We have an order from a university robotics lab for a one-legged hopping robot that runs on compressed air. They study balance and write their own control software, so they need a sound machine with good measurements. It's a single machine, one this year. It has to hop freely on a flat indoor floor and carry 3 kg of their equipment on top: computer, battery and air bottle. Without that load I want it under 7 kg and inside 700 x 700 mm seen from above. Whatever stops dead with the foot at each landing may weigh 0.3 kg at most, because that mass wastes energy on every hop.

Normal landings are at 1.8 m/s, and it must survive a fall from 0.4 m with the load on. The leg has to swing 18° either way fore-and-aft and sideways, and at least 12° in any direction between. It must be able to swing through 30° during a 0.3 s flight. They want both hip angles resolved to 0.2°, and the leg's length over its whole travel. The lab gives us air at 6 bar through a 10 mm line, 24 V with 17 W to spend, and an RS-485 link to a desktop computer. A remote stop button must cut the supply to the drives at once, and no pressure may be left anywhere after 15 s. With the air off it should rest on the floor without a stand; leaning is fine. Students will look after it, so they must be able to change any seals in the leg with hand tools.

We have our own mills, lathes, saws and an assembly bench. Outside we can get castings, mouldings, prints, sheet work, grinding, plating, heat treatment, circuit boards and the usual catalogue pneumatics.

---

## What a landing asks

With 3 kg on board I plan for 8.6 kg, of which about 8.35 kg is sprung. A 0.4 m fall brings 8.35 × 9.81 × 0.4 = 33 J. An air spring of 25 mm bore (491 mm²), set to 4 bar at full stroke, takes about 38 J net of weight in 139 mm of sink (estimate). Its 264 mm air column is then 125 mm long: 5 × (264/125)^1.4 = 14.2 bar absolute, or 13.2 bar gauge and 650 N. That is my foot load. The relief valve opens at 16 bar, and the cylinder is designed for 17.

In flight, 30° in 0.3 s means a peak of 200°/s. Swinging the extended leg asks about 4 N m (estimate).

## Choosing leg, hip and stance

| Choice | Taken | Alternative | Why it loses |
|---|---|---|---|
| Leg | Air cylinder as both spring and drive | Steel coil and separate drive | About 50 J at 150 J/kg is 0.33 kg of spring, partly unsprung |
| Hip drive | Two air cylinders | Gearmotors | 4 N m at 200°/s is 14 W at the shaft, leaving 3 W for all else |
| Hip cylinder direction | To two neighbouring posts, 45° to the hip axes | One along each axis | 69 N × 0.184 m = 13 N m instead of 18, and anchorages at mid-side |
| Post length | 400 mm; the retracted foot stands 75 mm lower | 475 mm, standing level | At 139 mm sink and 15° tilt toward a corner, 17 mm of floor clearance instead of 90 |

The leg hangs in a two-axis gimbal at the top of an open cage, 600 mm square. The payload sits on two rails beside the gimbal.

## A leg light enough to stop dead

A solid 10 mm rod, 374 mm long, weighs about 228 g. A tube with a 7 mm bore weighs 115 g. The moving parts are rod 115, foot 36, adapter 30, piston 23, sensor rod 12 and small parts 31: 247 g. The solid rod would make it 360 g, so I make this cylinder instead of buying one with a solid rod.

The barrel is 319 mm long. Piston (42), stop pad (15) and top gap (12) leave 250 mm of stroke. The foot buffer gives at most 8 mm, so the piston never reaches the top cap. Piston band and rod bush stay 70 mm apart, between centres, at full stroke. Peak hip torque puts 31 N m / 0.713 m = 43 N sideways on the foot; 337 mm below the bush, that bends the rod to about 200 MPa.

Both caps screw on with M28 x 1 threads and O-rings, so that the seals can be changed.

## Hip torque and travel

The 16 mm cylinders pull 173 mm² × 0.4 MPa = 69 N each. Together, 184 mm below the hip, they give 2 × 69 × 0.184 × cos 45° = 18 N m. At 20° toward both cylinders the lever shortens and 13 N m remains, still three times the need.

The ball centres can stand 290 to 415 mm apart. Swinging 20° about either axis alone uses 298 to 386 mm. Straight toward one cylinder, the swing ends just past 15°.

Each pivot is a PTFE-lined spherical plain bearing, which suits rocking under shock. Half the foot load, 325 N, acts 22 mm from the clamped sleeve's flange: 45 MPa in bending against about 70 MPa of preload from the pin's 6 kN. The joint therefore stays closed.

## Carrying 650 N into the cage

Each gimbal support passes 163 N to each rail. If all of it ran out to the end beams, the 19 x 3 mm rail would see about 60 MPa at its cable openings. 6061-T6 yields near 275 MPa.

A clamped payload could shake loose in hopping and drop the air bottle, so it is bolted. Each rail has four M4 threads in its top, 90 and 205 mm to either side of the hip. They make two bays of 115 x 138 mm: one for the bottle's bracket, one for a plate with computer and battery. The lab makes both to suit its equipment. They come on top of the 3 kg, at about 0.4 kg (estimate): a 0.4 m fall then brings 8.75 × 9.81 × 0.4 = 34 J against the spring's 38 J. That margin is thin for estimated weights, so this sum and the 650 N must be redone once the valves are chosen. A landing stops the load at 650 / 8.35 = 78 m/s²; thrown upward as hard, 3.4 kg would pull 265 N, and one such thread holds about 3 kN (estimate). No hose or lead runs in the rail under these threads, so a long screw can't pierce one.

## Making one machine

For one machine, tooling can't pay. Stock sections, milling and turning suit nearly everything, with jigs for cross holes. Inside corners therefore have cutter radii, and the tubes' openings are reached from outside.

| Pieces | Material | Process |
|---|---|---|
| Posts, beams, rails | Aluminium 6061-T6 square tube | Saw, mill |
| Plugs, side rods | 6061-T6 bar | Saw, drill, tap |
| Gussets, braces, gimbal supports, rod fittings, hip anchors, barrel clamps, manifold | 6061-T6 | Mill, drill |
| Tail blocks | 6061-T6 square bar | Saw, mill, ream |
| Gimbal ring, leg block | 7075-T6, for the pivot threads | Mill, bore, tap |
| Leg caps, piston, collar, swivel bush, foot adapter | 6061-T6 | Turn; mill or drill where needed |
| Leg barrel | Stainless 304 tube | Turn |
| Spring pipe | Stainless 304 tube | Saw |
| Leg rod | 42CrMo4 tube | Turn, grind, hard chrome |
| Pivot pins, sleeves | 42CrMo4 | Turn; pins ground |
| Tail pins | Stainless 303 | Turn |
| Sensor link | Acetal | Laser, drill |
| Board plate | Aluminium 5052-H32 | Laser |
| Control board | FR4 | Etch, solder |

Bought: hip cylinders and their ball ends, bearings, 12-bit encoders, a 275 mm linear potentiometer, valves, pressure and inertial sensors, seals, rubber foot, fasteners, and the umbilical with its stop button.

## Air, wires and stopping

Air passes a dump valve and a manifold on the inner side of one end beam. Two proportional valves there feed the hips. An 8 mm hose runs through one rail to the leg's valves. At 1.8 m/s the spring asks 491 mm² × 1.8 m/s × 5 bar absolute = 265 Nl/min. Only the spring exceeds line pressure, so a steel pipe joins it to its valve instead of a hose.

Eight leads run through the other rail. Hose and leads cross the hip in free loops: 180 mm of hose for a 157 mm span, and 200 mm of leg leads for 139.

Crossed hip leads would throw the leg the wrong way, and labels don't prevent that, so each lead fits only its own socket on the board. Valve plugs have 2 mm pitch and sensor plugs 1.5 mm. Within its pitch, the plug of the dump valve, bleed valve, length sensor, pressure sensor and umbilical each has a pin count of its own. The hip and leg valves share a 4-pin plug, the encoders and the inertial sensor a 5-pin one: each of these sockets lacks a different pin, and its plug has that hole filled. That leaves three cores for a leg valve, whose two coils share the supply. At the far end every plug but the length sensor's is glued in. That one must come off for the seals, and finds no other socket free.

The stop button is to come with the umbilical; neither is in the parts list yet. It must be a latching one, with an opening contact for 24 V and 1 A where the valves draw 0.62 A. Once the board has its circuit, the button cuts the valve supply. Manifold, hips and lower leg chamber then vent at once, but the 10 mm line stays at 6 bar up to the dump valve. The spring lasts for the landing, then empties through a bleed valve that opens without power.

## Building and opening it

1. Press in the bearings, then close the rails over gimbal supports and braces.
2. Add beams, posts, side rods and anchors.
3. Slide clamps and collar onto the barrel, fit piston and caps, and leak-test.
4. Add length sensor, foot, leg block and valves.
5. Bring the leg into the ring from below, then the ring into the cage.
6. Fit hip cylinders, manifold, board, hoses and leads; test each lead before gluing in its far plug; zero the encoders with the leg plumb.

For seals, the bottom cap unscrews by its flats once its elbow, the foot and the length sensor are off. The tie that holds the leads to the sensor is cut and replaced.

## Check against the brief

| Target | Verdict |
|---|---|
| Hops freely on a flat floor | To be tested with the lab's software. Nothing holds the heading, so the robot could wind up its air line and umbilical; whether they need an overhead swivel has still to be worked out |
| 3 kg payload | To be tested; included in the landing load, and bolted to eight M4 threads in the rails |
| Under 7 kg bare | To be tested; estimate 5.6 kg |
| Within 700 x 700 mm | Met: 600 x 600 upright, about 685 x 600 when it leans at rest |
| 0.3 kg stopping with the foot | Met: 0.247 kg |
| 1.8 m/s landings, 0.4 m fall | To be tested; sized for 650 N |
| 18° on each axis, 12° any way | Met: 20° and 15° |
| 30° in 0.3 s | To be tested; torque suffices, valve flow is open |
| 0.2° and leg length | Met: 360/4096 = 0.09°; 275 mm of sensor for 250 mm |
| 6 bar, 10 mm line, RS-485 | Air: the dump valve's socket takes the 10 mm line; flow to be tested, 350 Nl/min with the valves as assumed against 265 asked. RS-485: missed; the umbilical lead has cores for it, but the board's circuit, with its RS-485 driver, has still to be worked out. The model has only the bare board and its sockets |
| 24 V, 17 W | To be tested; 0.7 A, 16.8 W with the valves as assumed and every coil on. The second dump valve at the regulator would add about 1.5 W, so the board must never power both coils of the air spring's valve at once, which saves 1.9 W |
| Stop, empty in 15 s | Supply cut at once: missed; the button's loop runs through the board, whose circuit has still to be worked out. Emptying: missed in the 10 mm line, which needs a second dump valve at the lab's regulator, worked by the same button. Elsewhere to be tested; the spring stays charged for up to 10 s (estimate) |
| Rests without a stand | To be tested; on foot and two posts, leaning about 15° |
| Seals by hand tools | Rod, piston and bottom cap seals: met, with a strap wrench to hold the barrel, which has no flats. Top cap's O-ring: to be tested; that cap's two flats come free for a spanner only once the leg's valves, the elbow and the relief valve are off |

The weakest point is the hip and leg valves. I have allowed 28 and 55 g and little room, and real ones of these ratings may be larger and several times heavier. They must be chosen before anything is ordered.

Other trade-offs: the hip can't reach 20° about both axes at once, so the controller must avoid those corners. Nothing turns the robot about its vertical axis. The pivots are unsealed. A valve or sensor with a glued plug has to be changed together with its lead.

design.py (build123d, millimetres) builds the pieces and their assembly, and ends with product, the parts list, where each made piece names the folder of its shop programs. Its other words: bodies: what moves as one, the first standing still; joins: how the copies of a body hold; joints: a tree, each at 0 in the pose drawn; lifted: off the floor for this move; stops: copies that meet at the end of a range; loops: pins that close a linkage; cables: drawn only; order: each copy with the way it comes from, and how far; show: about six seconds of the product at work; along: threaded on before the wire is fixed; carries: the load of its use; yearly: how many are made in a year; spec: the ratings, loads, sizes and flows of such a product; turn: leaves its place by turning; drives: what moves each axis; tools: tool points with their payload; balances: it walks, flies, swims or balances; tolerances: datums, sizes and fits that matter, by piece. Part 1 of 3:

FILE: design.py
"""One-legged pneumatic hopping robot, sitting on its retracted foot and two of its posts."""

from math import asin, atan2, cos, degrees, hypot, radians, sin, sqrt
from types import SimpleNamespace

from build123d import *


# Chassis axes: x along the rails, y along the end beams, z up from the lower ends of the posts.

# ISO metric threads, and the pipe thread G1/8 to ISO 228
PIPE = 9.73
PITCH_OF = {3: 0.5, 4: 0.7, 5: 0.8, 6: 1.0, 10: 1.0, 20: 1.5, 28: 1.0, PIPE: 0.907}
TAP_DRILL = {3: 2.5, 4: 3.3, 5: 4.2, 6: 5.0, 10: 9.0, 28: 27.0, PIPE: 8.8}
CLEAR = {3: 3.4, 4: 4.5, 5: 5.5}
RUN_OUT = 2  # drilled depth beyond a blind thread
SINK_D = 6.8  # countersink for ISO 10642 M3
LEAD, SMALL_LEAD = 0.5, 0.3  # lead-in chamfers
EDGE_BREAK = 0.3  # on the cut edges of posts, side rods and foot adapter

# Posts
HALF = 300
POST, POST_WALL, POST_H = 30, 3, 400
POST_AT, POST_FACE = HALF - POST / 2, HALF - POST
POST_PITCH = 36.5
STATIONS = [POST_H / 2 + k * POST_PITCH for k in range(-5, 6)]
OUTER_HOLES, OUTER_SLOTS = STATIONS[::2], STATIONS[1::2]
INNER_SCREWS = STATIONS[:-1]
INNER_HOLES = [z + POST_PITCH / 2 for z in INNER_SCREWS]
OUTER_D, OUTER_SLOT_L, INNER_D = 19, 42, 16
NOTCH_DEPTH, NOTCH_R = 17, 3.5

# Top frame
TUBE = 19
TUBE_WALL = 3
TUBE_IN = TUBE - 2 * TUBE_WALL
TOP_Z = 387.5
BEAM_L, RAIL_L = 2 * POST_FACE, 2 * POST_AT - TUBE
RAIL_Y = 69
RAIL_FACE = RAIL_Y - TUBE / 2
PLUG, PLUG_R = 12.7, 2
PLUG_Z = TOP_Z + (TUBE_IN - PLUG) / 2
BEAM_PLUG_L, RAIL_PLUG_L, RAIL_PLUG_END = 60, 80, 291
PLUG_SCREW, GUSSET_SCREW = 51, 13.5  # from the end of the beam
PLUG_THREAD = 10.5
RAIL_SCREW_X, EAR_SCREW_X = 225, 57
PAYLOAD_SCREW_X = (90, 205)  # M4 threads for the payload, where neither hose nor leads run inside the rail
SIGHT_D, SIGHT_BESIDE, SIGHT_Z = 3, 12, 4.5  # a small hole in the beam's outer face beside each rail
MORTISE_R, MORTISE_H = 2, 12.9
CABLE_WAYS, CABLE_WAY_L, CABLE_WAY_W = (112, 182), 36, 12
GUSSET_L, GUSSET_H, GUSSET_T, GUSSET_LAND = 26, 27, 12, 2
GUSSET_HOLE, GUSSET_HOLE_D = (7, -8), 6
GUSSET_DROP, SHORT_THREAD = 17, 7
BRACE_X, BRACE_T, BRACE_H, BRACE_R = 220, 6, 13, 6
BRACE_STEM = RAIL_L / 2 - BRACE_X
BRACE_HOLES = [side * (14 + 10.5 * k) for side in (-1, 1) for k in range(4)]
BRACE_HOLE_D, BRACE_EYE_D = 5, 3

# Side rods and their fittings
ROD_LEVELS = (INNER_HOLES[2], INNER_HOLES[6])
ROD_D, ROD_HOLE_D, ROD_HOLE_PITCH, ROD_HOLE_COUNT = 12, 5, 12.5, 37
ROD_THREAD = 11.5
FIT_L, FIT_W, FIT_H, FIT_BASE, FIT_FLARE, FIT_FLARE_R = 35, 16, 46, 4, 27, 40
FIT_WINDOW_AT, FIT_WINDOW_L, FIT_WINDOW_H, FIT_WINDOW_R = 12, 16, 15, 3.2
FIT_POCKET_W = 9
FIT_SOCKET, FIT_SOCKET_D, FIT_ACCESS_D = 9, 12.1, 9
ROD_L = 2 * (POST_FACE - FIT_L + FIT_SOCKET)

# Gimbal
HIP_Z = 388
BEARING_BORE, BEARING_D, BEARING_W, BEARING_OUTER_W, BEARING_BALL = 6, 14, 6, 4, 10  # GE6C to ISO 12240-1
BEARING_SEAT, SEAT_DEPTH, SHOULDER_D = 13.98, 5, 12  # 14 P6: the press fit holds the outer ring against its shoulder
SUPPORT_X, SUPPORT_T, SUPPORT_H, EAR_H = 77, 6, 23, 12
EAR_L, EAR_TIP = 26, 74
EAR_SLOT_X, EAR_SLOT_L = SUPPORT_X + (SUPPORT_T - EAR_L) / 2, EAR_L + SUPPORT_T + 2 * MORTISE_R
RING_X, RING_Y, RING_WALL, RING_END_WALL, RING_H, RING_CROWN = 58, 53, 6, 8, 13, 22
RING_IN_R, RING_OUT_R = 6, 2
RING_BEVEL, RING_BEVEL_L = 2.5, 72  # under the end walls: the leg's valves stay clear when the hip cylinders reach their ends
CROWN_X = RING_X - RING_END_WALL - RING_IN_R
PIVOT_GAP = SUPPORT_X - RING_X
PIN_D, PIN_THREAD_L, PIN_HEAD_D, PIN_HEAD_H = 5.98, 10, 10, 4
PIN_L = BEARING_W + PIVOT_GAP + RING_END_WALL
PIN_KEY, PIN_KEY_DEPTH, PIN_PILOT_D, PIN_PILOT_DEPTH = 4, 2.5, 4.1, 2.8
SLEEVE_D, SLEEVE_FLANGE_D, SLEEVE_FLANGE_T = 9.97, 12, 2.5
BLOCK_X, BLOCK_Y, BLOCK_TOP, BLOCK_H, WING_X, WING_R = 15, RING_Y - RING_WALL - PIVOT_GAP, 7, 16, 22, 4
BLOCK_EDGE_R = 2
LEG_VALVE_SCREWS, LEG_VALVE_Z = (8, 22), -4
LEG_VALVE = (18, 27, 44)
ENCODER_D, ENCODER_H, ENCODER_TAIL, ENCODER_EARS, ENCODER_SPACER = 30, 15.5, 26, 46, 14
HUB_D, HUB_BORE, HUB_SCREW_Z = 15, 10, 11

# Air cylinders: the hip's two are bought; the leg's is made, for its 17 bar and its light, hollow rod
LEG_CYL = SimpleNamespace(bore=25, barrel_d=28, barrel_l=319, nose_d=19, nose_l=20, rod_d=10, rod_l=374)
HIP_CYL = SimpleNamespace(bore=16, barrel_d=18, barrel_l=143, cap_d=22, rear_l=18, front_l=21, nose_d=16, nose_l=17, rod_d=6, rod_l=193, piston_l=14)
ROD_PLAY, PILOT_PLAY = 0.04, 0.05
PORT, PORT_FACE_D, PORT_FACE_DEPTH, PORT_THREAD, PIPE_THREAD = 5, 9, 1, 5.5, 7
ELBOW_H, BARB_L, BARB_D, BARB_RIDGE_D, BARB_BORE, ELBOW_REACH = 7.5, 7, 3, 3.6, 2.2, 11

# Leg cylinder: barrel and caps
CAP_D, CAP_L, SKIRT_L, CAP_FLAT, CAP_FLAT_L = 32, 18, 13, 14, 16  # the caps screw over the barrel
SKIRT_D, SKIRT_RELIEF, SKIRT_THREAD_END = 28.2, 2, 8.5
BARREL_THREAD_L, MOUTH_D, MOUTH_L = 9, 25.8, 1.5
ORING_BORE, ORING_CORD, ORING_ROOT_D, ORING_W = 26.5, 1, 26.6, 1.5
ORING_AT = BARREL_THREAD_L + ORING_W / 2
PORT_AT, PASSAGE_D, PASSAGE_L = 10, 10, 15  # from the cap's floor
TAPPINGS, TAPPING_BORE = ((180, CAP_FLAT), (218, 15), (256, 15)), 2  # angle and seat of relief valve, pressure sensor and bleed valve
STUD_D, STUD_L, STUD_PILOT, STUD_RELIEF_D, STUD_RELIEF_W = 20, 32, 11, 17.7, 3
STUD_RECESS_D, STUD_RECESS = 12, 1.5
CHAMBER_D, SEAL_LIP, SEAL_D, SEAL_ROOM, LAND_D, LAND_L = 14, 1.5, 16, 5, 10.5, 1.5
BUSH_D, BUSH_L, BUSH_PRESS = 12, 15, 0.04  # wrapped bush to ISO 3547
BUSH_AT = SEAL_LIP + SEAL_ROOM + LAND_L
AIR_SLOT_L, AIR_SLOT_W, AIR_SLOT_DEPTH = 25, 6, 3

# Leg cylinder: piston and rod
PISTON_L, PISTON_HEAD, PISTON_PLAY, STOP_TUBE_D, PAD_SEAT_L, PISTON_FLATS = 42, 18, 0.6, 14, 6, 17
CUP_H, CUP_ROOM, CUP_LAND, PISTON_CUP, CUP_LIP = 3, 3.4, 2, 3, 0.2
CUP_GROOVES = (CUP_LAND + CUP_ROOM / 2, PISTON_HEAD - CUP_LAND - CUP_ROOM / 2)
BAND_W, BAND_T = 4, 1.55  # guide band groove to ISO 10766
ROD_SEAT, ROD_ROOM, ROD_ROOM_D, ROD_TIP_D, ROD_TIP_L, RELIEF_W = 36, 20, 10.5, 8.7, 4.5, 1.5  # in the piston
LEG_ROD_D, LEG_ROD_BORE, FOOT_THREAD_L, ROD_FLATS, ROD_FLATS_L = 9.94, 7, 25, 9, 5  # 9.96 once it is chromed
TOP_GAP, PAD_D, PAD_H = 12, 20, 15  # the buffer gives 8 at the most, so the piston never meets the top cap
LEG_STROKE = LEG_CYL.barrel_l - PISTON_L - PAD_H - TOP_GAP

# Leg
BUFFER_D, BUFFER_H = 26, 16
LINK_T, SWIVEL_D, SWIVEL_L, SWIVEL_BORE, SWIVEL_FLANGE_T, SWIVEL_PLAY = 5, 14, 5.3, 10.1, 2, 0.3
ADAPTER_D, ADAPTER_T, ADAPTER_EDGE = 38, 5, 2.5
SPANNER_HOLE_D, SPANNER_HOLE_AT, ADAPTER_ANGLE = 3, 14.5, 25
ADAPTER_SPIGOT_D, ADAPTER_SPIGOT_L, ADAPTER_BORE, ADAPTER_WEB = 25, 37, 22, 12  # for a 25 mm crutch tip
FOOT_D, FOOT_H, FOOT_BELLY, SOLE_D, SOLE_R = 39, 51, 14, 30, 4
FOOT_WASHER_T, FOOT_BORE = 1.5, 23
BARREL_Z = BLOCK_TOP - BLOCK_H - CAP_L
NOSE_Z = BARREL_Z - LEG_CYL.barrel_l - CAP_L - LEG_CYL.nose_l
ADAPTER_Z = NOSE_Z - BUFFER_H - SWIVEL_FLANGE_T - SWIVEL_L
LINK_Z = ADAPTER_Z + (SWIVEL_L - LINK_T) / 2
SOLE_Z = ADAPTER_Z - ADAPTER_T - FOOT_H
UPPER_PORT_ANGLE, LOWER_PORT_ANGLE = 270, 5  # the lower port is cut after a trial fit has shown where the cap seats
COLLAR_DROP, COLLAR_D, COLLAR_H = 184, 46, 14
COLLAR_ANGLE, COLLAR_STUDS = 135, (90, 180)  # the slit about the leg; the ball studs from the slit
COLLAR_SCREW_X, COLLAR_SEAT, COLLAR_POCKET_W, SLIT = 18, 6, 7.5, 1.5
COLLAR_FLAT = 22.5

# Air on the leg
SUPPLY_D, SUPPLY_BORE, LEG_HOSE_D, LEG_HOSE_BORE, FITTING_BORE = 8, 6, 6, 4, 4.5
PIPE_ELBOW_H, PIPE_ELBOW_REACH, PIPE_ELBOW_STOP, VALVE_SOCKET = 8.5, 14, 6, 5
SPRING_PIPE_L = WING_X + VALVE_SOCKET - PIPE_ELBOW_STOP
UNDER_PORT_Y, SIDE_PORT_Z, LIFT_INLET_Y, PORT_BOSS_L = -6, -36, -7, 4  # on the leg's valves
VALVE_PLUG_AT, PLUG_L, TAPPING_PLUG_AT = (14, 8), 4, 17

# Leg length sensor
POT_ANGLE, POT_AT, POT_D, POT_L, POT_TOP = 45, 31, 13, 315, -60
CLAMP_LEVELS, CLAMP_T, CLAMP_D, CLAMP_W, CLAMP_R, CLAMP_SCREW_X = (-76, -326), 8, 35, 18, 4, 20.5
LINK_HUB_D, LINK_END_D, WIPER_DROP = 22, 12, 22

# Hip cylinders and their ends
HIP_STROKE = 125
HIP_BORE_AT = (HIP_CYL.barrel_l - HIP_CYL.piston_l - HIP_STROKE) / 2
BEAD_AT, BEAD_W, BEAD_DEPTH, CUSHION_D, CUSHION_H = 3, 3, 0.4, 5, 2.5
BALL_AT, BALL_D, BALL_LIP, SOCKET_D, SOCKET_L, COUPLING_L, COUPLING_AT = 30, 9, 2.7, 12, 23, 15, 15
HIP_THREAD_L = 14
TAIL_D, TAIL_L, TAIL_PIN_AT = 12, 13, 8
TAIL_BLOCK, TAIL_BLOCK_L = 19, 22
TAIL_PIN_D, TAIL_PIN_L, CLIP_GROOVE_D, CLIP_GROOVE_W = 6, 24, 5, 0.75
TAIL_PIN_PLAY = 0.3  # end play between the clips
CLIP_GROOVE_AT = (TAIL_BLOCK + TAIL_PIN_PLAY) / 2
ROD_END_L, ROD_END_D, ROD_END_W, NUT_M5_H = 27, 16, 8, 4.7
HIP_BARREL_AT = ROD_END_L + NUT_M5_H + TAIL_BLOCK_L + HIP_CYL.rear_l
HIP_CLOSED = HIP_BARREL_AT + HIP_BORE_AT + HIP_CYL.rod_l + SOCKET_L
FRONT_PORT_ANGLE = -60
ANCHOR_Z = STATIONS[5]
ANCHOR_OUT, ANCHOR_LEG, ANCHOR_T, ANCHOR_LUG_D, ANCHOR_RELIEF_D = 10, 21, 4, 12, 5
ANCHOR_BOTTOM, ANCHOR_TOP, ANCHOR_ROOM_D, ANCHOR_R = -10, 5, 29, 5
ANCHOR_BOSS_D, ANCHOR_BOSS_H = 8, 1  # under the ball, so that the rod end tilts freely
ANCHOR_SEAT = HIP_Z - COLLAR_DROP - ROD_END_W / 2 - ANCHOR_Z

# Valves and electrics, behind the near end beam
MANIFOLD_Y, MANIFOLD_Z, MANIFOLD_L, MANIFOLD_T, MANIFOLD_UNDER, MANIFOLD_H = -149, 368, 104, 10, 4, 20
MANIFOLD_FLANGE_T, MANIFOLD_FLANGE_TOP, MANIFOLD_SCREWS = 4, 25, (-28, 28)
GALLERY_Z = (MANIFOLD_T - MANIFOLD_UNDER) / 2
HIP_VALVES, HIP_VALVE_SCREWS, FEED_D = (-28, 28), ((-8, -5.5), (8, 5.5)), 3
HIP_VALVE, HIP_VALVE_COIL, VALVE_BARBS = (24, 18, 10), 26, (-5, 5)
BOARD_Y, BOARD_Z, BOARD_L, BOARD_W, BOARD_T, BOARD_R, BOARD_HOLE_D = 162, 372, 144, 30, 1.6, 2, 3.2
BOARD_HOLES = [(x, y) for x in (-67, 0, 67) for y in (-10, 10)]
SHEET_T, PLATE_TOP, PLATE_SCREWS, STANDOFF_D, STANDOFF_L = 2, 22, (-40, 40), 4.2, 6
SOCKET_ROW = -10
PH = SimpleNamespace(pitch=2, depth=4.5, header_h=6, mated_h=8)  # JST PH, for all that carries 24 V
ZH = SimpleNamespace(pitch=1.5, depth=3.5, header_h=4.5, mated_h=5.6)  # JST ZH, for the 5 V sensors
SOCKETS = {"near hip": (-58, PH, 4), "right hip": (-47, PH, 4), "dump": (-38, PH, 2), "upper": (-29, PH, 4), "bleed": (-19, PH, 3), "lower": (-9, PH, 4),
           "length": (7, ZH, 3), "pressure": (14.6, ZH, 4), "pitch": (23.8, ZH, 5), "inertial": (33.7, ZH, 5), "roll": (43.6, ZH, 5),
           "umbilical": (56, PH, 6)}  # place, series and pins
IMU, IMU_SCREWS = (30, 14, 5), (-11, 11)
HOSE_D, LEAD_D, HIP_LEAD_D = 4, 3, 2.4  # each lead is a sheathed cable of two to six cores
DUMP_SCREW_AT, DUMP_INLET, DUMP_PLUG = 7, (12, -24, 32), (24, -8, 24)
SUPPLY_ELBOW_H, SUPPLY_ELBOW_REACH, SUPPLY_ELBOW_STOP = 11, 18, 8
CLIP_W, CLIP_WALL, CLIP_REACH = 8, 1, 6
BUNDLE_D, BUNDLE_CLIPS, BUNDLE_CLIP_Z = 6.6, (30, -30), 383
HIP_CLIP_X, LEG_TIE_Z = 30, -100  # the two ends of the leads' service loop
LEG_TIE_SPAN = (POT_D + BUNDLE_D) / 2
INLET_D, INLET_L = 10, 28
TIE_X, TIE_SPAN, TIE_ANGLE = 12.5 * ROD_HOLE_PITCH, 14.4, 22.5

ROLL, PITCH, HIP_RANGE = -2, -1, 20
HIP = Pos(0, 0, HIP_Z)
RIM = (HIP * Rot(ROLL, PITCH, 0) * Pos(0, SOLE_R - SOLE_D / 2, SOLE_Z + SOLE_R)).position
LEAN = degrees(atan2(-RIM.Z, RIM.Y + HALF) + asin(SOLE_R / hypot(RIM.Z, RIM.Y + HALF)))
CHASSIS = Pos(0, 0, HALF * sin(radians(LEAN))) * Rot(0, 0, 90) * Rot(LEAN, 0, 0)
RING = CHASSIS * HIP * Rot(ROLL, 0, 0)
LEG = RING * Rot(0, PITCH, 0)

X, Y, Z = Vector(1, 0, 0), Vector(0, 1, 0), Vector(0, 0, 1)
UP, DOWN = (Align.CENTER, Align.CENTER, Align.MIN), (Align.CENTER, Align.CENTER, Align.MAX)
FLIP = Rot(180, 0, 0)


def facing(point, normal, x_dir=None):
    """A place on a face, its z along the outward normal."""
    return Plane(origin=point, z_dir=normal, x_dir=x_dir).location


def half_section(points):
    """The (radius, z) outline of a round piece."""
    with BuildSketch(Plane.XZ) as outline:
        Polygon(*points, align=None)
    return outline.sketch


def tapped(size, depth):
    """A blind thread with its pilot hole, at the current locations."""
    Hole(size / 2, depth)
    Hole(TAP_DRILL[size] / 2, depth + RUN_OUT)


def led_in(diameter, depth):
    """A fitting hole with a lead-in, at the current locations."""
    CounterSinkHole(diameter / 2, diameter / 2 + LEAD, depth, 90)


def hexagon(key, z=0):
    with BuildSketch(Plane.XY.offset(z)) as outline:
        RegularPolygon(key / 2, 6, major_radius=False)
    return outline.sketch


# ---------------------------------------------------------------- frame


def make_post():
    with BuildPart() as post:
        with BuildSketch():
            Rectangle(POST, POST)
            Rectangle(POST - 2 * POST_WALL, POST - 2 * POST_WALL, mode=Mode.SUBTRACT)
        extrude(amount=POST_H)
        for out in (X, Y):
            with BuildSketch(Plane(out * POST / 2, Z.cross(out), out)):
                with Locations([(0, z) for z in OUTER_HOLES]):
                    Circle(OUTER_D / 2)
                with Locations([(0, z) for z in OUTER_SLOTS]):
                    SlotOverall(OUTER_SLOT_L, OUTER_D, rotation=90)
            extrude(amount=-POST_WALL, mode=Mode.SUBTRACT)
        for out, holes in ((-X, INNER_HOLES), (-Y, INNER_HOLES[:-1])):
            with BuildSketch(Plane(out * POST / 2, Z.cross(out), out)):
                with Locations([(0, z) for z in holes]):
                    Circle(INNER_D / 2)
                with Locations([(0, z) for z in INNER_SCREWS]):
                    Circle(CLEAR[4] / 2)
            extrude(amount=-POST_WALL, mode=Mode.SUBTRACT)
        with BuildSketch(Plane.YZ.offset(-POST / 2)):
            with Locations((0, POST_H)):
                RectangleRounded(POST - 2 * POST_WALL, 2 * NOTCH_DEPTH, NOTCH_R)
        extrude(amount=POST_WALL, mode=Mode.SUBTRACT)
        for z, size in ((TOP_Z, 5), (TOP_Z - TUBE / 2 - GUSSET_DROP, 3)):
            with Locations(facing((0, -POST / 2, z), -Y)):
                Hole(CLEAR[size] / 2, POST_WALL)
    return post.part


def make_mirrored_post():
    with BuildPart() as post:
        add(make_post())
        mirror(about=Plane.XZ, mode=Mode.REPLACE)
    return post.part


def tube_section():
    with BuildSketch(Plane.YZ) as outline:
        Rectangle(TUBE, TUBE)
        Rectangle(TUBE_IN, TUBE_IN, mode=Mode.SUBTRACT)
    return outline.sketch


def make_end_beam():
    """Along x, its inner face toward -y."""
    with BuildPart() as beam:
        extrude(tube_section(), amount=BEAM_L / 2, both=True)
        with BuildSketch(Plane.XZ.offset(TUBE / 2)):
            with Locations([(side * RAIL_Y, (TUBE_IN - MORTISE_H) / 2) for side in (-1, 1)]):
                RectangleRounded(TUBE_IN, MORTISE_H, MORTISE_R)
        extrude(amount=-TUBE_WALL, mode=Mode.SUBTRACT)
        with Locations([(side * x, 0, TUBE / 2) for side in (-1, 1) for x in (RAIL_Y, BEAM_L / 2 - GUSSET_SCREW)]):
            CounterSinkHole(CLEAR[3] / 2, SINK_D / 2, TUBE, 90)
        with Locations([(side * (BEAM_L / 2 - PLUG_SCREW), 0, TUBE / 2) for side in (-1, 1)]):
            Hole(CLEAR[4] / 2, TUBE_WALL)
        with Locations([facing((side * RAIL_Y - SIGHT_BESIDE, TUBE / 2, SIGHT_Z), Y) for side in (-1, 1)]):
            Hole(SIGHT_D / 2, TUBE_WALL)
    return beam.part


MANIFOLD_TAPS = [(MANIFOLD_Y + x, 0) for x in MANIFOLD_SCREWS]
BRACKET_TAPS = [(MANIFOLD_Y - MANIFOLD_L / 2 - DUMP_SCREW_AT, 0), *[(BOARD_Y + x, 0) for x in PLATE_SCREWS], *[(x, BUNDLE_CLIP_Z - TOP_Z) for x in BUNDLE_CLIPS]]
BEAM_TAPS = sorted(MANIFOLD_TAPS + BRACKET_TAPS)


def make_valve_beam():
    with BuildPart() as beam:
        add(make_end_beam())
        with Locations([facing((x, -TUBE / 2, z), -Y) for x, z in BEAM_TAPS]):
            Hole(3 / 2, TUBE_WALL)
    return beam.part


def make_rail():
    """Along x, its inner face toward -y."""
    with BuildPart() as rail:
        extrude(tube_section(), amount=RAIL_L / 2, both=True)
        with BuildSketch(Plane.XZ.offset(TUBE / 2)):
            with Locations([(side * EAR_SLOT_X, (TUBE_IN - MORTISE_H) / 2) for side in (-1, 1)]):
                RectangleRounded(EAR_SLOT_L, MORTISE_H, MORTISE_R)
        extrude(amount=-TUBE_WALL, mode=Mode.SUBTRACT)
        with BuildSketch(Plane.XY.offset(-TUBE / 2)):
            with Locations([(side * x, 0) for side in (-1, 1) for x in CABLE_WAYS]):
                SlotOverall(CABLE_WAY_L, CABLE_WAY_W)
            with Locations([(x, 0) for x in (*IMU_SCREWS, HIP_CLIP_X)]):
                Circle(3 / 2)
        extrude(amount=TUBE_WALL, mode=Mode.SUBTRACT)
        with Locations([(side * x, 0, TUBE / 2) for side in (-1, 1) for x in (EAR_SCREW_X, RAIL_SCREW_X)]):
            CounterSinkHole(CLEAR[3] / 2, SINK_D / 2, TUBE_WALL, 90)
        with Locations([(side * x, 0, TUBE / 2) for side in (-1, 1) for x in PAYLOAD_SCREW_X]):
            Hole(4 / 2, TUBE_WALL)
        with Locations([facing((side * BRACE_X, TUBE / 2, 0), Y) for side in (-1, 1)]):
            CounterSinkHole(CLEAR[3] / 2, SINK_D / 2, TUBE, 90)
    return rail.part


def make_beam_plug():
    with BuildPart() as plug:
        with BuildSketch(Plane.YZ):
            RectangleRounded(PLUG, PLUG, PLUG_R)
        extrude(amount=BEAM_PLUG_L)
        with Locations(facing((0, 0, 0), -X)):
            tapped(5, PLUG_THREAD)
        with Locations((GUSSET_SCREW, 0, 0)):
            Hole(CLEAR[3] / 2)
        with Locations((PLUG_SCREW, 0, 0)):
            Hole(4 / 2)
    return plug.part


def make_rail_plug():
    with BuildPart() as plug:
        with BuildSketch(Plane.YZ):
            RectangleRounded(PLUG, PLUG, PLUG_R)
        extrude(amount=RAIL_PLUG_L)
        with Locations(facing((RAIL_PLUG_END - BRACE_X, 0, 0), Y)):
            Hole(CLEAR[3] / 2)
        with Locations([(RAIL_PLUG_END - x, 0, 0) for x in (POST_AT, RAIL_SCREW_X)]):
            Hole(3 / 2)
    return plug.part


def gusset_outline():
    with BuildSketch() as outline:
        Polygon((0, 0), (0, -GUSSET_H), (GUSSET_LAND, -GUSSET_H), (GUSSET_L, -GUSSET_LAND), (GUSSET_L, 0), align=None)
    return outline.sketch


def make_gusset():
    with BuildPart() as gusset:
        extrude(gusset_outline(), amount=GUSSET_T / 2, both=True)
        with Locations(GUSSET_HOLE):
            Hole(GUSSET_HOLE_D / 2)
        with Locations(facing((GUSSET_SCREW, 0, 0), Y), facing((0, -GUSSET_DROP, 0), -X)):
            tapped(3, SHORT_THREAD)
    return gusset.part


def brace_outline():
    with BuildSketch() as outline:
        Rectangle(BRACE_T, 2 * RAIL_FACE)
        Rectangle(BRACE_STEM, BRACE_T, align=(Align.MIN, Align.CENTER))
        fillet(outline.vertices().sort_by_distance((0, 0, 0))[:2], BRACE_R)
    return outline.sketch


def make_brace():
    with BuildPart() as brace:
        extrude(brace_outline(), amount=BRACE_H / 2, both=True)
        with Locations([facing((-BRACE_T / 2, y, 0), -X) for y in BRACE_HOLES]):
            Hole(BRACE_HOLE_D / 2)
        with Locations((BRACE_T / 2, 0)):
            Hole(BRACE_EYE_D / 2)
        with Locations([facing(out * RAIL_FACE, out) for out in (Y, -Y)]):
            tapped(3, SHORT_THREAD)
    return brace.part


def make_side_rod():
    with BuildPart() as rod:
        with BuildSketch(Plane.YZ):
            Circle(ROD_D / 2)
        extrude(amount=ROD_L / 2, both=True)
        with GridLocations(ROD_HOLE_PITCH, 0, ROD_HOLE_COUNT, 1):
            Hole(ROD_HOLE_D / 2, ROD_D)
        with Locations([facing(out * ROD_L / 2, out) for out in (X, -X)]):
            tapped(5, ROD_THREAD)
    return rod.part


def fitting_outline():
    with BuildSketch() as outline:
        with BuildLine():
            Polyline((0, 0), (0, FIT_H / 2), (FIT_BASE, FIT_H / 2))
            RadiusArc((FIT_BASE, FIT_H / 2), (FIT_FLARE, FIT_W / 2), -FIT_FLARE_R)
            Polyline((FIT_FLARE, FIT_W / 2), (FIT_L, FIT_W / 2), (FIT_L, 0))
            mirror(about=Plane.XZ)
        make_face()
    return outline.sketch


def make_rod_fitting():
    """Its foot on x = 0, the rod along +x, y along the post."""
    with BuildPart() as fitting:
        with BuildSketch():
            add(fitting_outline())
            with Locations((FIT_WINDOW_AT, 0)):
                RectangleRounded(FIT_WINDOW_L, FIT_WINDOW_H, FIT_WINDOW_R, mode=Mode.SUBTRACT)
        extrude(amount=FIT_W / 2, both=True)
        with BuildSketch(Plane.YZ.offset(FIT_BASE)):
            with GridLocations(FIT_H, 0, 2, 1):
                SlotCenterToCenter(FIT_H - POST_PITCH, FIT_POCKET_W)
        extrude(amount=FIT_L, mode=Mode.SUBTRACT)
        with Locations([facing((FIT_BASE, side * POST_PITCH / 2, 0), X) for side in (-1, 1)]):
            Hole(CLEAR[4] / 2, FIT_BASE)
        with Locations(facing((FIT_L, 0, 0), X)):
            led_in(FIT_SOCKET_D, FIT_SOCKET)
            Hole(CLEAR[5] / 2)
        with Locations(facing((0, 0, 0), -X)):
            Hole(FIT_ACCESS_D / 2, FIT_WINDOW_AT)
    return fitting.part


def anchor_outline():
    """The post's corner is the origin; the post fills x < 0, y < 0."""
    with BuildSketch() as outline:
        Polygon((0, 0), (0, -ANCHOR_LEG), (ANCHOR_T, -ANCHOR_LEG), (ANCHOR_T, ANCHOR_T), (-ANCHOR_LEG, ANCHOR_T), (-ANCHOR_LEG, 0), align=None)
        with Locations((ANCHOR_OUT / 2, ANCHOR_OUT / 2)):
            Rectangle(ANCHOR_OUT * sqrt(2), ANCHOR_LUG_D, rotation=45)
        with Locations((ANCHOR_OUT, ANCHOR_OUT)):
            Circle(ANCHOR_LUG_D / 2)
        Rectangle(ANCHOR_T, ANCHOR_LUG_D, rotation=45)
        Rectangle(ANCHOR_LEG, ANCHOR_LEG, align=Align.MAX, mode=Mode.SUBTRACT)
        root = ANCHOR_T - ANCHOR_LUG_D / sqrt(2)
        fillet([outline.vertices().sort_by_distance(p)[0] for p in ((ANCHOR_T, root, 0), (root, ANCHOR_T, 0))], ANCHOR_R)
    return outline.sketch


def make_hip_anchor():
    with BuildPart() as anchor:
        with BuildSketch(Plane.XY.offset(ANCHOR_BOTTOM)):
            add(anchor_outline())
            Circle(ANCHOR_RELIEF_D / 2, mode=Mode.SUBTRACT)
        extrude(amount=ANCHOR_TOP - ANCHOR_BOTTOM)
        with Locations((ANCHOR_OUT, ANCHOR_OUT, ANCHOR_TOP)):
            CounterBoreHole(5 / 2, ANCHOR_ROOM_D / 2, ANCHOR_TOP - ANCHOR_SEAT)
        with BuildSketch(Plane((ANCHOR_OUT, ANCHOR_OUT, ANCHOR_SEAT))):
            Circle(ANCHOR_ROOM_D / 2)
            Circle(ANCHOR_BOSS_D / 2, mode=Mode.SUBTRACT)
        extrude(amount=-ANCHOR_BOSS_H, mode=Mode.SUBTRACT)
        with Locations(facing((ANCHOR_T, -POST / 2, 0), X), facing((-POST / 2, ANCHOR_T, 0), Y)):
            Hole(CLEAR[4] / 2, ANCHOR_T)
    return anchor.part


# ---------------------------------------------------------------- gimbal


def lens_outline(tip, shoulder, end_height, height):
    """A bar along x that swells between its shoulders."""
    with BuildSketch() as outline:
        with BuildLine():
            Polyline((tip, 0), (tip, end_height / 2), (shoulder, end_height / 2))
            ThreePointArc((shoulder, end_height / 2), (0, height / 2), (-shoulder, end_height / 2))
            Polyline((-shoulder, end_height / 2), (-tip, end_height / 2), (-tip, 0))
            mirror(about=Plane.XZ)
        make_face()
    return outline.sketch


def bearing_seat():
    """A seat with a shoulder, through a wall as thick as the bearing, at the current locations."""
    led_in(BEARING_SEAT, SEAT_DEPTH)
    Hole(SHOULDER_D / 2, BEARING_W)


def make_gimbal_support():
    """Its inner face on z = 0, the ears toward +z, y up."""
    with BuildPart() as support:
        with BuildSketch(Plane.XY.offset(-SUPPORT_T)):
            add(lens_outline(EAR_TIP, RAIL_FACE, EAR_H, SUPPORT_H))
        extrude(amount=SUPPORT_T)
        with BuildSketch():
            with GridLocations(EAR_TIP + RAIL_FACE, 0, 2, 1):
                Rectangle(EAR_TIP - RAIL_FACE, EAR_H)
        extrude(amount=EAR_L)
        with Locations(facing((0, 0, -SUPPORT_T), -Z)):
            bearing_seat()
        with GridLocations(ENCODER_EARS, 0, 2, 1):
            Hole(3 / 2)
        with Locations([facing((side * RAIL_Y, EAR_H / 2, SUPPORT_X - EAR_SCREW_X), Y) for side in (-1, 1)]):
            Hole(3 / 2)
    return support.part


def ring_outline():
    with BuildSketch() as outline:
        RectangleRounded(2 * RING_X, 2 * RING_Y, RING_OUT_R)
    return outline.sketch


def ring_opening():
    with BuildSketch() as outline:
        RectangleRounded(2 * (RING_X - RING_END_WALL), 2 * (RING_Y - RING_WALL), RING_IN_R)
    return outline.sketch


def make_gimbal_ring():
    with BuildPart() as ring:
        with BuildSketch():
            add(ring_outline())
            add(ring_opening(), mode=Mode.SUBTRACT)
        extrude(amount=RING_CROWN, both=True)
        with BuildSketch(Plane.XZ):
            add(lens_outline(RING_X, CROWN_X, RING_H, RING_CROWN))
        extrude(amount=RING_Y, both=True, mode=Mode.INTERSECT)
        with BuildSketch(Plane.XY.offset(-RING_H / 2)):
            RectangleRounded(2 * (RING_X - RING_END_WALL + RING_BEVEL), RING_BEVEL_L, RING_IN_R)
        extrude(amount=RING_BEVEL + LEAD, taper=45, mode=Mode.SUBTRACT)
        with Locations([facing(out * RING_Y, out) for out in (Y, -Y)]):
            bearing_seat()
        with Locations([facing(out * RING_X, out) for out in (X, -X)]):
            Hole(6 / 2, RING_END_WALL)
        with Locations([facing((side * ENCODER_EARS / 2, RING_Y, 0), Y) for side in (-1, 1)]):
            Hole(3 / 2, RING_WALL)
    return ring.part


def block_outline():
    with BuildSketch() as outline:
        Rectangle(2 * BLOCK_X, 2 * BLOCK_Y)
        with PolarLocations(0, 2):
            Rectangle(WING_X, BLOCK_Y, align=(Align.MIN, Align.MAX))
        corners = outline.vertices().sort_by_distance((0, 0, 0))
        fillet(corners[2:], BLOCK_EDGE_R)
        fillet(outline.vertices().sort_by_distance((0, 0, 0))[:2], WING_R)
    return outline.sketch


def make_leg_block():
    with BuildPart() as block:
        with BuildSketch(Plane.XY.offset(BLOCK_TOP)):
            add(block_outline())
        extrude(amount=-BLOCK_H)
        with Locations(facing((0, 0, BLOCK_TOP - BLOCK_H), -Z)):
            led_in(STUD_D, BLOCK_H)
        with Locations([facing(out * BLOCK_Y, out) for out in (Y, -Y)]):
            tapped(6, PIN_THREAD_L)
        with Locations([facing((side * WING_X, -side * y, LEG_VALVE_Z), X * side) for side in (-1, 1) for y in LEG_VALVE_SCREWS]):
            tapped(3, SHORT_THREAD + 1)
    return block.part


def make_pivot_pin():
    """A fitted M6 bolt. Drawn up to 6 kN, it clamps the bearing's ball and the sleeve to the ring or the block."""
    with BuildPart() as pin:
        Cylinder(PIN_D / 2, PIN_L, align=UP)
        with Locations((0, 0, PIN_L)):
            Cylinder(6 / 2, PIN_THREAD_L, align=DOWN)
        Cylinder(PIN_HEAD_D / 2, PIN_HEAD_H, align=DOWN)
        ends = pin.edges().filter_by(GeomType.CIRCLE).sort_by(Axis.Z)
        chamfer([ends[0], ends[-1]], LEAD)
        with Locations((0, 0, -PIN_HEAD_H)):
            Hole(PIN_PILOT_D / 2, PIN_PILOT_DEPTH)
        extrude(hexagon(PIN_KEY, -PIN_HEAD_H), amount=PIN_KEY_DEPTH, mode=Mode.SUBTRACT)
    return pin.part


def make_pivot_sleeve():
    """The bearing's end on z = 0. It sets the gap, and its flange takes the overhung moment."""
    with BuildPart() as sleeve:
        Cylinder(SLEEVE_D / 2, PIVOT_GAP, align=UP)
        chamfer(sleeve.edges().sort_by(Axis.Z)[0], SMALL_LEAD)
        with Locations((0, 0, PIVOT_GAP)):
            Cylinder(SLEEVE_FLANGE_D / 2, SLEEVE_FLANGE_T, align=DOWN)
        with Locations(facing((0, 0, 0), -Z)):
            CounterSinkHole(BEARING_BORE / 2, BEARING_BORE / 2 + SMALL_LEAD, PIVOT_GAP, 90)
    return sleeve.part


# ---------------------------------------------------------------- air cylinders


def groove(root_d, outer_d, z, width):
    """The section of a groove centred on z."""
    return half_section([(root_d / 2, z - width / 2), (outer_d / 2, z - width / 2), (outer_d / 2, z + width / 2), (root_d / 2, z + width / 2)])


def flats(sides, z, length):
    """Cuts a flat from z upward at each (angle, distance from the axis)."""
    with Locations([Rot(0, 0, angle) * Pos(distance, 0, z) for angle, distance in sides]):
        Box(CAP_D, CAP_D, length, align=(Align.MIN, Align.CENTER, Align.MIN), mode=Mode.SUBTRACT)


def across(size):
    return ((0, size / 2), (180, size / 2))


def make_leg_barrel():
    """M28 x 1 at both ends; each thread runs out in the groove of an O-ring, and each mouth has a lead-in for the cups."""
    with BuildPart() as tube:
        Cylinder(LEG_CYL.barrel_d / 2, LEG_CYL.barrel_l, align=UP)
        chamfer(tube.edges().filter_by(GeomType.CIRCLE), LEAD)
        Hole(LEG_CYL.bore / 2)
        with Locations(facing((0, 0, 0), -Z), (0, 0, LEG_CYL.barrel_l)):
            Cone(LEG_CYL.bore / 2, MOUTH_D / 2, MOUTH_L, align=DOWN, mode=Mode.SUBTRACT)
        for z in (ORING_AT, LEG_CYL.barrel_l - ORING_AT):
            revolve(groove(ORING_ROOT_D, LEG_CYL.barrel_d, z, ORING_W), Axis.Z, mode=Mode.SUBTRACT)
    return tube.part


def cap():
    """The floor, on which the barrel seats, on z = 0; the skirt toward +z, the G1/8 port toward +x."""
    with BuildPart() as body:
        with Locations((0, 0, SKIRT_L)):
            Cylinder(CAP_D / 2, SKIRT_L + CAP_L, align=DOWN)
            chamfer(body.edges().filter_by(GeomType.CIRCLE), LEAD)
            led_in(SKIRT_D, SKIRT_L - SKIRT_THREAD_END)
            Hole(LEG_CYL.barrel_d / 2, SKIRT_L)
        Cylinder(SKIRT_D / 2, SKIRT_RELIEF, align=UP, mode=Mode.SUBTRACT)
        flats(across(2 * CAP_FLAT), -CAP_L, CAP_FLAT_L)
        with Locations(facing((CAP_FLAT, 0, -PORT_AT), X)):
            Hole(PIPE / 2, PIPE_THREAD)
            Hole(TAP_DRILL[PIPE] / 2, CAP_FLAT)
    return body.part


def tappings():
    return [Rot(0, 0, angle) * facing((seat, 0, -PORT_AT), X, Z) for angle, seat in TAPPINGS]


def make_leg_top_cap():
    with BuildPart() as body:
        add(cap())
        with Locations((0, 0, -CAP_L)):
            Cylinder((STUD_D - PILOT_PLAY) / 2, STUD_PILOT, align=DOWN)
        with Locations((0, 0, -CAP_L - STUD_PILOT)):
            Cylinder(STUD_D / 2, STUD_L - STUD_PILOT, align=DOWN)  # M20 x 1.5
        chamfer(body.edges().sort_by(Axis.Z)[0], 2 * LEAD)
        revolve(groove(STUD_RELIEF_D, STUD_D, -CAP_L - STUD_PILOT - STUD_RELIEF_W / 2, STUD_RELIEF_W), Axis.Z, mode=Mode.SUBTRACT)
        with Locations((0, 0, -CAP_L - STUD_L)):
            Hole(STUD_RECESS_D / 2, STUD_RECESS)
        Hole(PASSAGE_D / 2, PASSAGE_L)
        flats(TAPPINGS[1:], -CAP_L, CAP_FLAT_L)
        with Locations(tappings()):
            tapped(PORT, PORT_THREAD)
            Hole(TAPPING_BORE / 2, CAP_FLAT - RUN_OUT)
    return body.part


def make_leg_bottom_cap():
    """The bush runs in the cylinder's grease, behind the seal and its scraper. The slot lets the air in under the stop pad."""
    tip = -CAP_L - LEG_CYL.nose_l
    with BuildPart() as body:
        add(cap())
        with Locations((0, 0, tip)):
            Cylinder(LEG_CYL.nose_d / 2, LEG_CYL.nose_l, align=UP)
        chamfer(body.edges().sort_by(Axis.Z)[0], LEAD)
        Hole(LAND_D / 2)
        with Locations((0, 0, tip)):
            Hole(CHAMBER_D / 2, SEAL_LIP + SEAL_ROOM)
        revolve(groove(CHAMBER_D, SEAL_D, tip + SEAL_LIP + SEAL_ROOM / 2, SEAL_ROOM), Axis.Z, mode=Mode.SUBTRACT)
        Hole(CHAMBER_D / 2, -tip - BUSH_AT - BUSH_L)
        with Locations((0, 0, tip + BUSH_AT + BUSH_L)):
            Hole(BUSH_D / 2, BUSH_L)
            Cone(BUSH_D / 2, BUSH_D / 2 + LEAD, LEAD, align=DOWN, mode=Mode.SUBTRACT)
        with BuildSketch():
            SlotOverall(AIR_SLOT_L, AIR_SLOT_W, rotation=90)
        extrude(amount=-AIR_SLOT_DEPTH, mode=Mode.SUBTRACT)
    return body.part


def make_leg_piston():
    """The crown on z = 0. Stop tube and pad keep band and bush 70 apart at full stroke; the rod's tip seats on the floor of its bore."""
    with BuildPart() as body:
        Cylinder((LEG_CYL.bore - PISTON_PLAY) / 2, PISTON_HEAD, align=UP)
        chamfer(body.edges().filter_by(GeomType.CIRCLE), LEAD)
        for z in CUP_GROOVES:
            revolve(groove(LEG_CYL.bore - 2 * PISTON_CUP, LEG_CYL.bore, z, CUP_ROOM), Axis.Z, mode=Mode.SUBTRACT)
        revolve(groove(LEG_CYL.bore - 2 * BAND_T, LEG_CYL.bore, PISTON_HEAD / 2, BAND_W), Axis.Z, mode=Mode.SUBTRACT)
        Cylinder(STOP_TUBE_D / 2, PISTON_L, align=UP)
        with Locations((0, 0, PISTON_L)):
            Cylinder(PAD_D / 2, PAD_SEAT_L, align=DOWN)
            led_in(ROD_ROOM_D, ROD_ROOM)
            Hole(LEG_CYL.rod_d / 2, ROD_SEAT - RELIEF_W)
            Hole(TAP_DRILL[LEG_CYL.rod_d] / 2, ROD_SEAT)
        flats(across(PISTON_FLATS), PISTON_L - PAD_SEAT_L, PAD_SEAT_L)
    return body.part


def make_leg_rod():
    """A ground and chromed tube, which keeps the unsprung mass low; M10 x 1 at both ends, and spanner flats at the foot's."""
    with BuildPart() as rod:
        with Locations((0, 0, ROD_TIP_L)):
            Cylinder(LEG_ROD_D / 2, LEG_CYL.rod_l - ROD_TIP_L, align=UP)
            Cylinder(LEG_CYL.rod_d / 2, ROD_SEAT - ROD_ROOM - ROD_TIP_L, align=UP)
        with Locations((0, 0, LEG_CYL.rod_l)):
            Cylinder(LEG_CYL.rod_d / 2, FOOT_THREAD_L, align=DOWN)
        chamfer(rod.edges().sort_by(Axis.Z)[-1], LEAD)
        chamfer(rod.edges().sort_by(Axis.Z)[0], (LEG_CYL.rod_d - ROD_TIP_D) / 2)
        Cylinder(ROD_TIP_D / 2, ROD_TIP_L, align=UP)
        Hole(LEG_ROD_BORE / 2)
        flats(across(ROD_FLATS), LEG_CYL.rod_l - ROD_FLATS_L, ROD_FLATS_L)
    return rod.part


def make_spring_pipe():
    with BuildPart() as pipe:
        Cylinder(LEG_HOSE_D / 2, SPRING_PIPE_L, align=UP)
        Hole(LEG_HOSE_BORE / 2)
    return pipe.part


def make_tail_block():
    with BuildPart() as block:
        Box(TAIL_BLOCK, TAIL_BLOCK, TAIL_BLOCK_L, align=DOWN)
        led_in(TAIL_D, TAIL_L + 1)
        Hole(5 / 2)
        with Locations(facing((0, 0, -TAIL_PIN_AT), Y)):
            Hole(TAIL_PIN_D / 2)
    return block.part


def make_tail_pin():
    with BuildPart() as pin:
        Cylinder((TAIL_PIN_D - ROD_PLAY) / 2, TAIL_PIN_L)
        chamfer(pin.edges().filter_by(GeomType.CIRCLE), LEAD)
        for side in (-1, 1):
            revolve(groove(CLIP_GROOVE_D, TAIL_PIN_D, side * (CLIP_GROOVE_AT + CLIP_GROOVE_W / 2), CLIP_GROOVE_W), Axis.Z, mode=Mode.SUBTRACT)  # DIN 6799
    return pin.part


# ---------------------------------------------------------------- on the leg


def make_collar():
    """The slit toward +x."""
    with BuildPart() as collar:
        Cylinder(COLLAR_D / 2, COLLAR_H)
        Hole(LEG_CYL.barrel_d / 2)
        chamfer(collar.edges().filter_by(GeomType.CIRCLE), LEAD)
        Box(COLLAR_D, SLIT, COLLAR_H, align=(Align.MIN, Align.CENTER, Align.CENTER), mode=Mode.SUBTRACT)
        with BuildSketch(Plane((COLLAR_D / 2, COLLAR_SEAT, 0), X, Y)):
            SlotCenterToCenter(COLLAR_D - 2 * COLLAR_SCREW_X, COLLAR_POCKET_W)
        extrude(amount=COLLAR_D, mode=Mode.SUBTRACT)
        with Locations(facing((COLLAR_SCREW_X, COLLAR_SEAT, 0), Y)):
            Hole(CLEAR[4] / 2, COLLAR_SEAT)
            Hole(4 / 2)
        with Locations([Rot(0, 0, angle) * facing((COLLAR_FLAT, 0, 0), X, Y) for angle in COLLAR_STUDS]):
            Box(COLLAR_D, COLLAR_H, COLLAR_H, align=UP, mode=Mode.SUBTRACT)
            Hole(5 / 2, COLLAR_FLAT)
    return collar.part


def clamp_outline():
    with BuildSketch() as outline:
        Circle(CLAMP_D / 2)
        with Locations((POT_AT / 2, 0)):
            SlotCenterToCenter(POT_AT, CLAMP_W)
        fillet(outline.vertices().sort_by_distance((CLAMP_D / 2, 0, 0))[:2], CLAMP_R)
    return outline.sketch


def make_barrel_clamp():
    with BuildPart() as clamp:
        extrude(clamp_outline(), amount=CLAMP_T / 2, both=True)
        for x, diameter in ((0, LEG_CYL.barrel_d), (POT_AT, POT_D)):
            with Locations((x, 0, CLAMP_T / 2)):
                led_in(diameter, CLAMP_T)
        Box(2 * POT_AT, SLIT, CLAMP_T, align=(Align.MIN, Align.CENTER, Align.CENTER), mode=Mode.SUBTRACT)
        with Locations(facing((CLAMP_SCREW_X, CLAMP_W / 2, 0), Y)):
            Hole(CLEAR[3] / 2, CLAMP_W / 2)
            Hole(3 / 2)
    return clamp.part


def teardrop(hub_d, end_d, span):
    slant = asin((hub_d - end_d) / 2 / span)
    hub = (hub_d / 2 * sin(slant), hub_d / 2 * cos(slant))
    end = (span + end_d / 2 * sin(slant), end_d / 2 * cos(slant))
    with BuildSketch() as outline:
        with BuildLine():
            ThreePointArc(hub, (-hub_d / 2, 0), (hub[0], -hub[1]))
            ThreePointArc(end, (span + end_d / 2, 0), (end[0], -end[1]))
            mirror(Line(hub, end), about=Plane.XZ)
        make_face()
    return outline.sketch


def link_outline():
    return teardrop(LINK_HUB_D, LINK_END_D, POT_AT)


def make_wiper_link():
    """It swivels on its bush, so that the foot turns without bending the sensor's rod."""
    with BuildPart() as link:
        extrude(link_outline(), amount=LINK_T, dir=Z)
        Hole((SWIVEL_D + SWIVEL_PLAY) / 2)
        with Locations((POT_AT, 0)):
            Hole(CLEAR[3] / 2)
    return link.part


def make_swivel_bush():
    """The foot nut clamps it on the adapter; the buffer stands on its flange. The neck is fitted to the link's sheet, for 0.2 to 0.3 of end play."""
    with BuildPart() as bush:
        Cylinder(SWIVEL_D / 2, SWIVEL_L, align=UP)
        chamfer(bush.edges().sort_by(Axis.Z)[0], SMALL_LEAD)
        with Locations((0, 0, SWIVEL_L)):
            Cylinder(BUFFER_D / 2, SWIVEL_FLANGE_T, align=UP)
        Hole(SWIVEL_BORE / 2)
    return bush.part


def make_foot_adapter():
    """The flange on z = 0, the spigot toward +z."""
    with BuildPart() as adapter:
        Cylinder(ADAPTER_D / 2, ADAPTER_T, align=UP)
        fillet(adapter.edges().sort_by(Axis.Z)[0], ADAPTER_EDGE)
        chamfer(adapter.edges().sort_by(Axis.Z)[-1], EDGE_BREAK)
        Cylinder(ADAPTER_SPIGOT_D / 2, ADAPTER_T + ADAPTER_SPIGOT_L, align=UP)
        chamfer(adapter.edges().sort_by(Axis.Z)[-1], LEAD)
        with Locations((0, 0, ADAPTER_WEB)):
            Cylinder(ADAPTER_BORE / 2, ADAPTER_SPIGOT_L, align=UP, mode=Mode.SUBTRACT)
        Hole(LEG_CYL.rod_d / 2)
        with PolarLocations(SPANNER_HOLE_AT, 2):
            Hole(SPANNER_HOLE_D / 2)  # for a pin spanner
    return adapter.part

# ---------------------------------------------------------------- air and electrics


def manifold_outline():
    with BuildSketch() as outline:
        with Locations((0, MANIFOLD_FLANGE_TOP)):
            Rectangle(MANIFOLD_L, MANIFOLD_FLANGE_TOP + MANIFOLD_H / 2, align=(Align.CENTER, Align.MAX))
    return outline.sketch


def make_manifold():
    """The flange's back on z = 0, the gallery along x, y up; the body reaches under the beam."""
    with BuildPart() as manifold:
        extrude(manifold_outline(), amount=MANIFOLD_FLANGE_T)
        with Locations((0, 0, GALLERY_Z)):
            Box(MANIFOLD_L, MANIFOLD_H, MANIFOLD_T + MANIFOLD_UNDER)
        with Locations([facing((side * MANIFOLD_L / 2, 0, GALLERY_Z), X * side) for side in (-1, 1)]):
            tapped(PIPE, PIPE_THREAD + 1)
            Hole(SUPPLY_BORE / 2, MANIFOLD_L / 2)
        with Locations([(x, 0, MANIFOLD_T) for x in HIP_VALVES]):
            Hole(FEED_D / 2, MANIFOLD_T - GALLERY_Z)
            with Locations(*HIP_VALVE_SCREWS):
                tapped(3, SHORT_THREAD)
        with Locations([(x, TOP_Z - MANIFOLD_Z) for x in MANIFOLD_SCREWS]):
            Hole(CLEAR[3] / 2)
    return manifold.part


def plate_outline():
    with BuildSketch() as outline:
        with Locations((0, PLATE_TOP)):
            RectangleRounded(BOARD_L, PLATE_TOP + BOARD_W / 2, BOARD_R, align=(Align.CENTER, Align.MAX))
    return outline.sketch


def make_board_plate():
    with BuildPart() as plate:
        extrude(plate_outline(), amount=SHEET_T)
        with Locations(BOARD_HOLES):
            Hole(STANDOFF_D / 2)
        with Locations([(x, TOP_Z - BOARD_Z) for x in PLATE_SCREWS]):
            Hole(CLEAR[3] / 2)
    return plate.part


def board_outline():
    with BuildSketch() as outline:
        RectangleRounded(BOARD_L, BOARD_W, BOARD_R)
    return outline.sketch


def make_control_board():
    with BuildPart() as board:
        extrude(board_outline(), amount=BOARD_T)
        with Locations(BOARD_HOLES):
            Hole(BOARD_HOLE_D / 2)
    return board.part


# ---------------------------------------------------------------- bought parts

CAP_HEADS = {3: (5.5, 2.5), 4: (7, 3), 5: (8.5, 4)}  # ISO 4762: head, key
BUTTON_HEADS = {3: (5.7, 1.65, 2), 4: (7.6, 2.2, 2.5)}  # ISO 7380: head, height, key


def make_cap_screw(size, length):
    head, key = CAP_HEADS[size]
    with BuildPart() as screw:
        Cylinder(head / 2, size, align=UP)
        chamfer(screw.edges().sort_by(Axis.Z)[-1], size / 10)
        Cylinder(size / 2, length, align=DOWN)
        extrude(hexagon(key, size), amount=-0.55 * size, mode=Mode.SUBTRACT)
    return screw.part


def make_button_screw(size, length):
    head, height, key = BUTTON_HEADS[size]
    with BuildPart() as screw:
        Cylinder(head / 2, height, align=UP)
        fillet(screw.edges().sort_by(Axis.Z)[-1], 0.9 * height)
        Cylinder(size / 2, length, align=DOWN)
        extrude(hexagon(key, height), amount=-0.6 * height, mode=Mode.SUBTRACT)
    return screw.part


def make_sunk_screw(length):
    """ISO 10642 M3."""
    with BuildPart() as screw:
        Cone(1.5, 3.36, 1.86, align=DOWN)
        Cylinder(1.5, length, align=DOWN)
        extrude(hexagon(2), amount=-1.3, mode=Mode.SUBTRACT)
    return screw.part


def make_set_screw(size, length):
    with BuildPart() as screw:
        Cylinder(size / 2, length, align=DOWN)
        chamfer(screw.edges().sort_by(Axis.Z)[0], 0.12 * size)
        extrude(hexagon(size / 2), amount=-size / 2, mode=Mode.SUBTRACT)
    return screw.part


def make_stud(size, length):
    with BuildPart() as stud:
        Cylinder(size / 2, length, align=DOWN)
    return stud.part


def make_nut(size, key, height):
    with BuildPart() as nut:
        Cylinder(0.6 * key, height, align=UP)
        chamfer(nut.edges().filter_by(GeomType.CIRCLE), 0.11 * key)
        extrude(hexagon(key), amount=height, mode=Mode.INTERSECT)
        Hole(size / 2)
    return nut.part


def make_sleeve(outer_d, bore, height):
    with BuildPart() as sleeve:
        Cylinder(outer_d / 2, height, align=UP)
        Hole(bore / 2)
    return sleeve.part


def make_guide_band():
    with BuildPart() as band:
        Cylinder((LEG_CYL.bore - ROD_PLAY) / 2, BAND_W - 0.1)
        Hole(LEG_CYL.bore / 2 - BAND_T)
        Box(LEG_CYL.bore, SLIT, BAND_W, align=(Align.MIN, Align.CENTER, Align.CENTER), mode=Mode.SUBTRACT)
    return band.part


def make_p_clip(diameter, screw):
    """Its screw at the origin, its tab on z = 0, the loop about x."""
    with BuildPart() as clip:
        with BuildSketch(Plane.YZ):
            with Locations((CLIP_W / 2, 0)):
                Rectangle(CLIP_W / 2 + CLIP_REACH + diameter / 2, 2 * CLIP_WALL, align=(Align.MAX, Align.MIN))
            with Locations((-CLIP_REACH - diameter / 2, CLIP_WALL + diameter / 2)):
                Circle(diameter / 2 + CLIP_WALL)
                Circle(diameter / 2, mode=Mode.SUBTRACT)
        extrude(amount=CLIP_W / 2, both=True)
        Hole(CLEAR[screw] / 2)
    return clip.part


def make_cable_tie(post_d, bundle_d, span):
    with BuildPart() as tie:
        with BuildSketch():
            add(teardrop(post_d + 2 * CLIP_WALL, bundle_d + 2 * CLIP_WALL, span))
            with Locations((span + bundle_d / 2 + 2 * CLIP_WALL, 0)):
                Rectangle(3.5, 4)
            add(teardrop(post_d, bundle_d, span), mode=Mode.SUBTRACT)
        extrude(amount=2.5 / 2, both=True)
    return tie.part


def make_umbilical_socket():
    """M8 to IEC 61076-2-104, its mouth toward -z."""
    with BuildPart() as socket:
        Cylinder(INLET_D / 2, INLET_L)
        chamfer(socket.edges().sort_by(Axis.Z)[-1], 2.5)
        with Locations(facing((0, 0, -INLET_L / 2), -Z)):
            Hole(8 / 2, 7)
            Cylinder(2.7, 7, align=DOWN)
    return socket.part


def make_clip():
    """DIN 6799, size 5."""
    with BuildPart() as clip:
        with BuildSketch():
            Circle(5.5)
            Circle(CLIP_GROOVE_D / 2, mode=Mode.SUBTRACT)
            Polygon((0, -1.8), (6, -2.8), (6, 2.8), (0, 1.8), align=None, mode=Mode.SUBTRACT)
        extrude(amount=0.7)
    return clip.part


def make_bearing_outer():
    """Its middle at the origin."""
    with BuildPart() as ring:
        Cylinder(BEARING_D / 2, BEARING_OUTER_W)
        chamfer(ring.edges().filter_by(GeomType.CIRCLE), SMALL_LEAD)
        Sphere(BEARING_BALL / 2 + 0.03, mode=Mode.SUBTRACT)
    return ring.part


def make_bearing_inner():
    with BuildPart() as ring:
        Sphere(BEARING_BALL / 2)
        Box(BEARING_D, BEARING_D, BEARING_W, mode=Mode.INTERSECT)
        Hole(BEARING_BORE / 2)
    return ring.part


def make_encoder():
    """Its base on z = 0, the ears along x, the read head and plug toward -y."""
    with BuildPart() as case:
        with BuildSketch():
            Circle(ENCODER_D / 2)
            Rectangle(ENCODER_D, ENCODER_TAIL, align=(Align.CENTER, Align.MAX))
        extrude(amount=ENCODER_H)
        with BuildSketch(Plane.XY.offset(ENCODER_SPACER)):
            SlotCenterToCenter(ENCODER_EARS, 7)
        extrude(amount=ENCODER_H - ENCODER_SPACER)
        with Locations((0, 0, ENCODER_H / 2)):
            Cylinder(ENCODER_D / 2 - 1.5, ENCODER_H - 3, mode=Mode.SUBTRACT)
        with Locations(facing((0, -ENCODER_TAIL, ENCODER_H / 2), -Y, X)):
            Box(13, 4, 4, align=UP)
        with Locations(facing((0, ENCODER_D / 2, HUB_SCREW_Z), Y)):
            Hole(CLEAR[3] / 2, 3)
        Hole(HUB_BORE / 2 + 0.5)
        with GridLocations(ENCODER_EARS, 0, 2, 1):
            Hole(CLEAR[3] / 2)
    return case.part


def make_code_wheel():
    with BuildPart() as wheel:
        with Locations((0, 0, ENCODER_H / 2)):
            Cylinder(HUB_D / 2, ENCODER_H - 4)
            Cylinder(12.7, 0.6)
        Hole(HUB_BORE / 2)
        with Locations(facing((0, HUB_D / 2, HUB_SCREW_Z), Y)):
            Hole(3 / 2, HUB_D / 2)
    return wheel.part


def make_u_cup(inner_d, outer_d):
    """Its heel on z = 0; the lips spread past both running faces."""
    inner, outer, lip = inner_d / 2, outer_d / 2, (outer_d - inner_d) / 8
    with BuildPart() as cup:
        revolve(half_section([(inner, 0), (outer - CUP_LIP, 0), (outer + CUP_LIP, CUP_H), (outer - lip, CUP_H), ((inner + outer) / 2, CUP_H / 2),
                              (inner + lip, CUP_H), (inner - CUP_LIP, CUP_H)]), Axis.Z)
    return cup.part
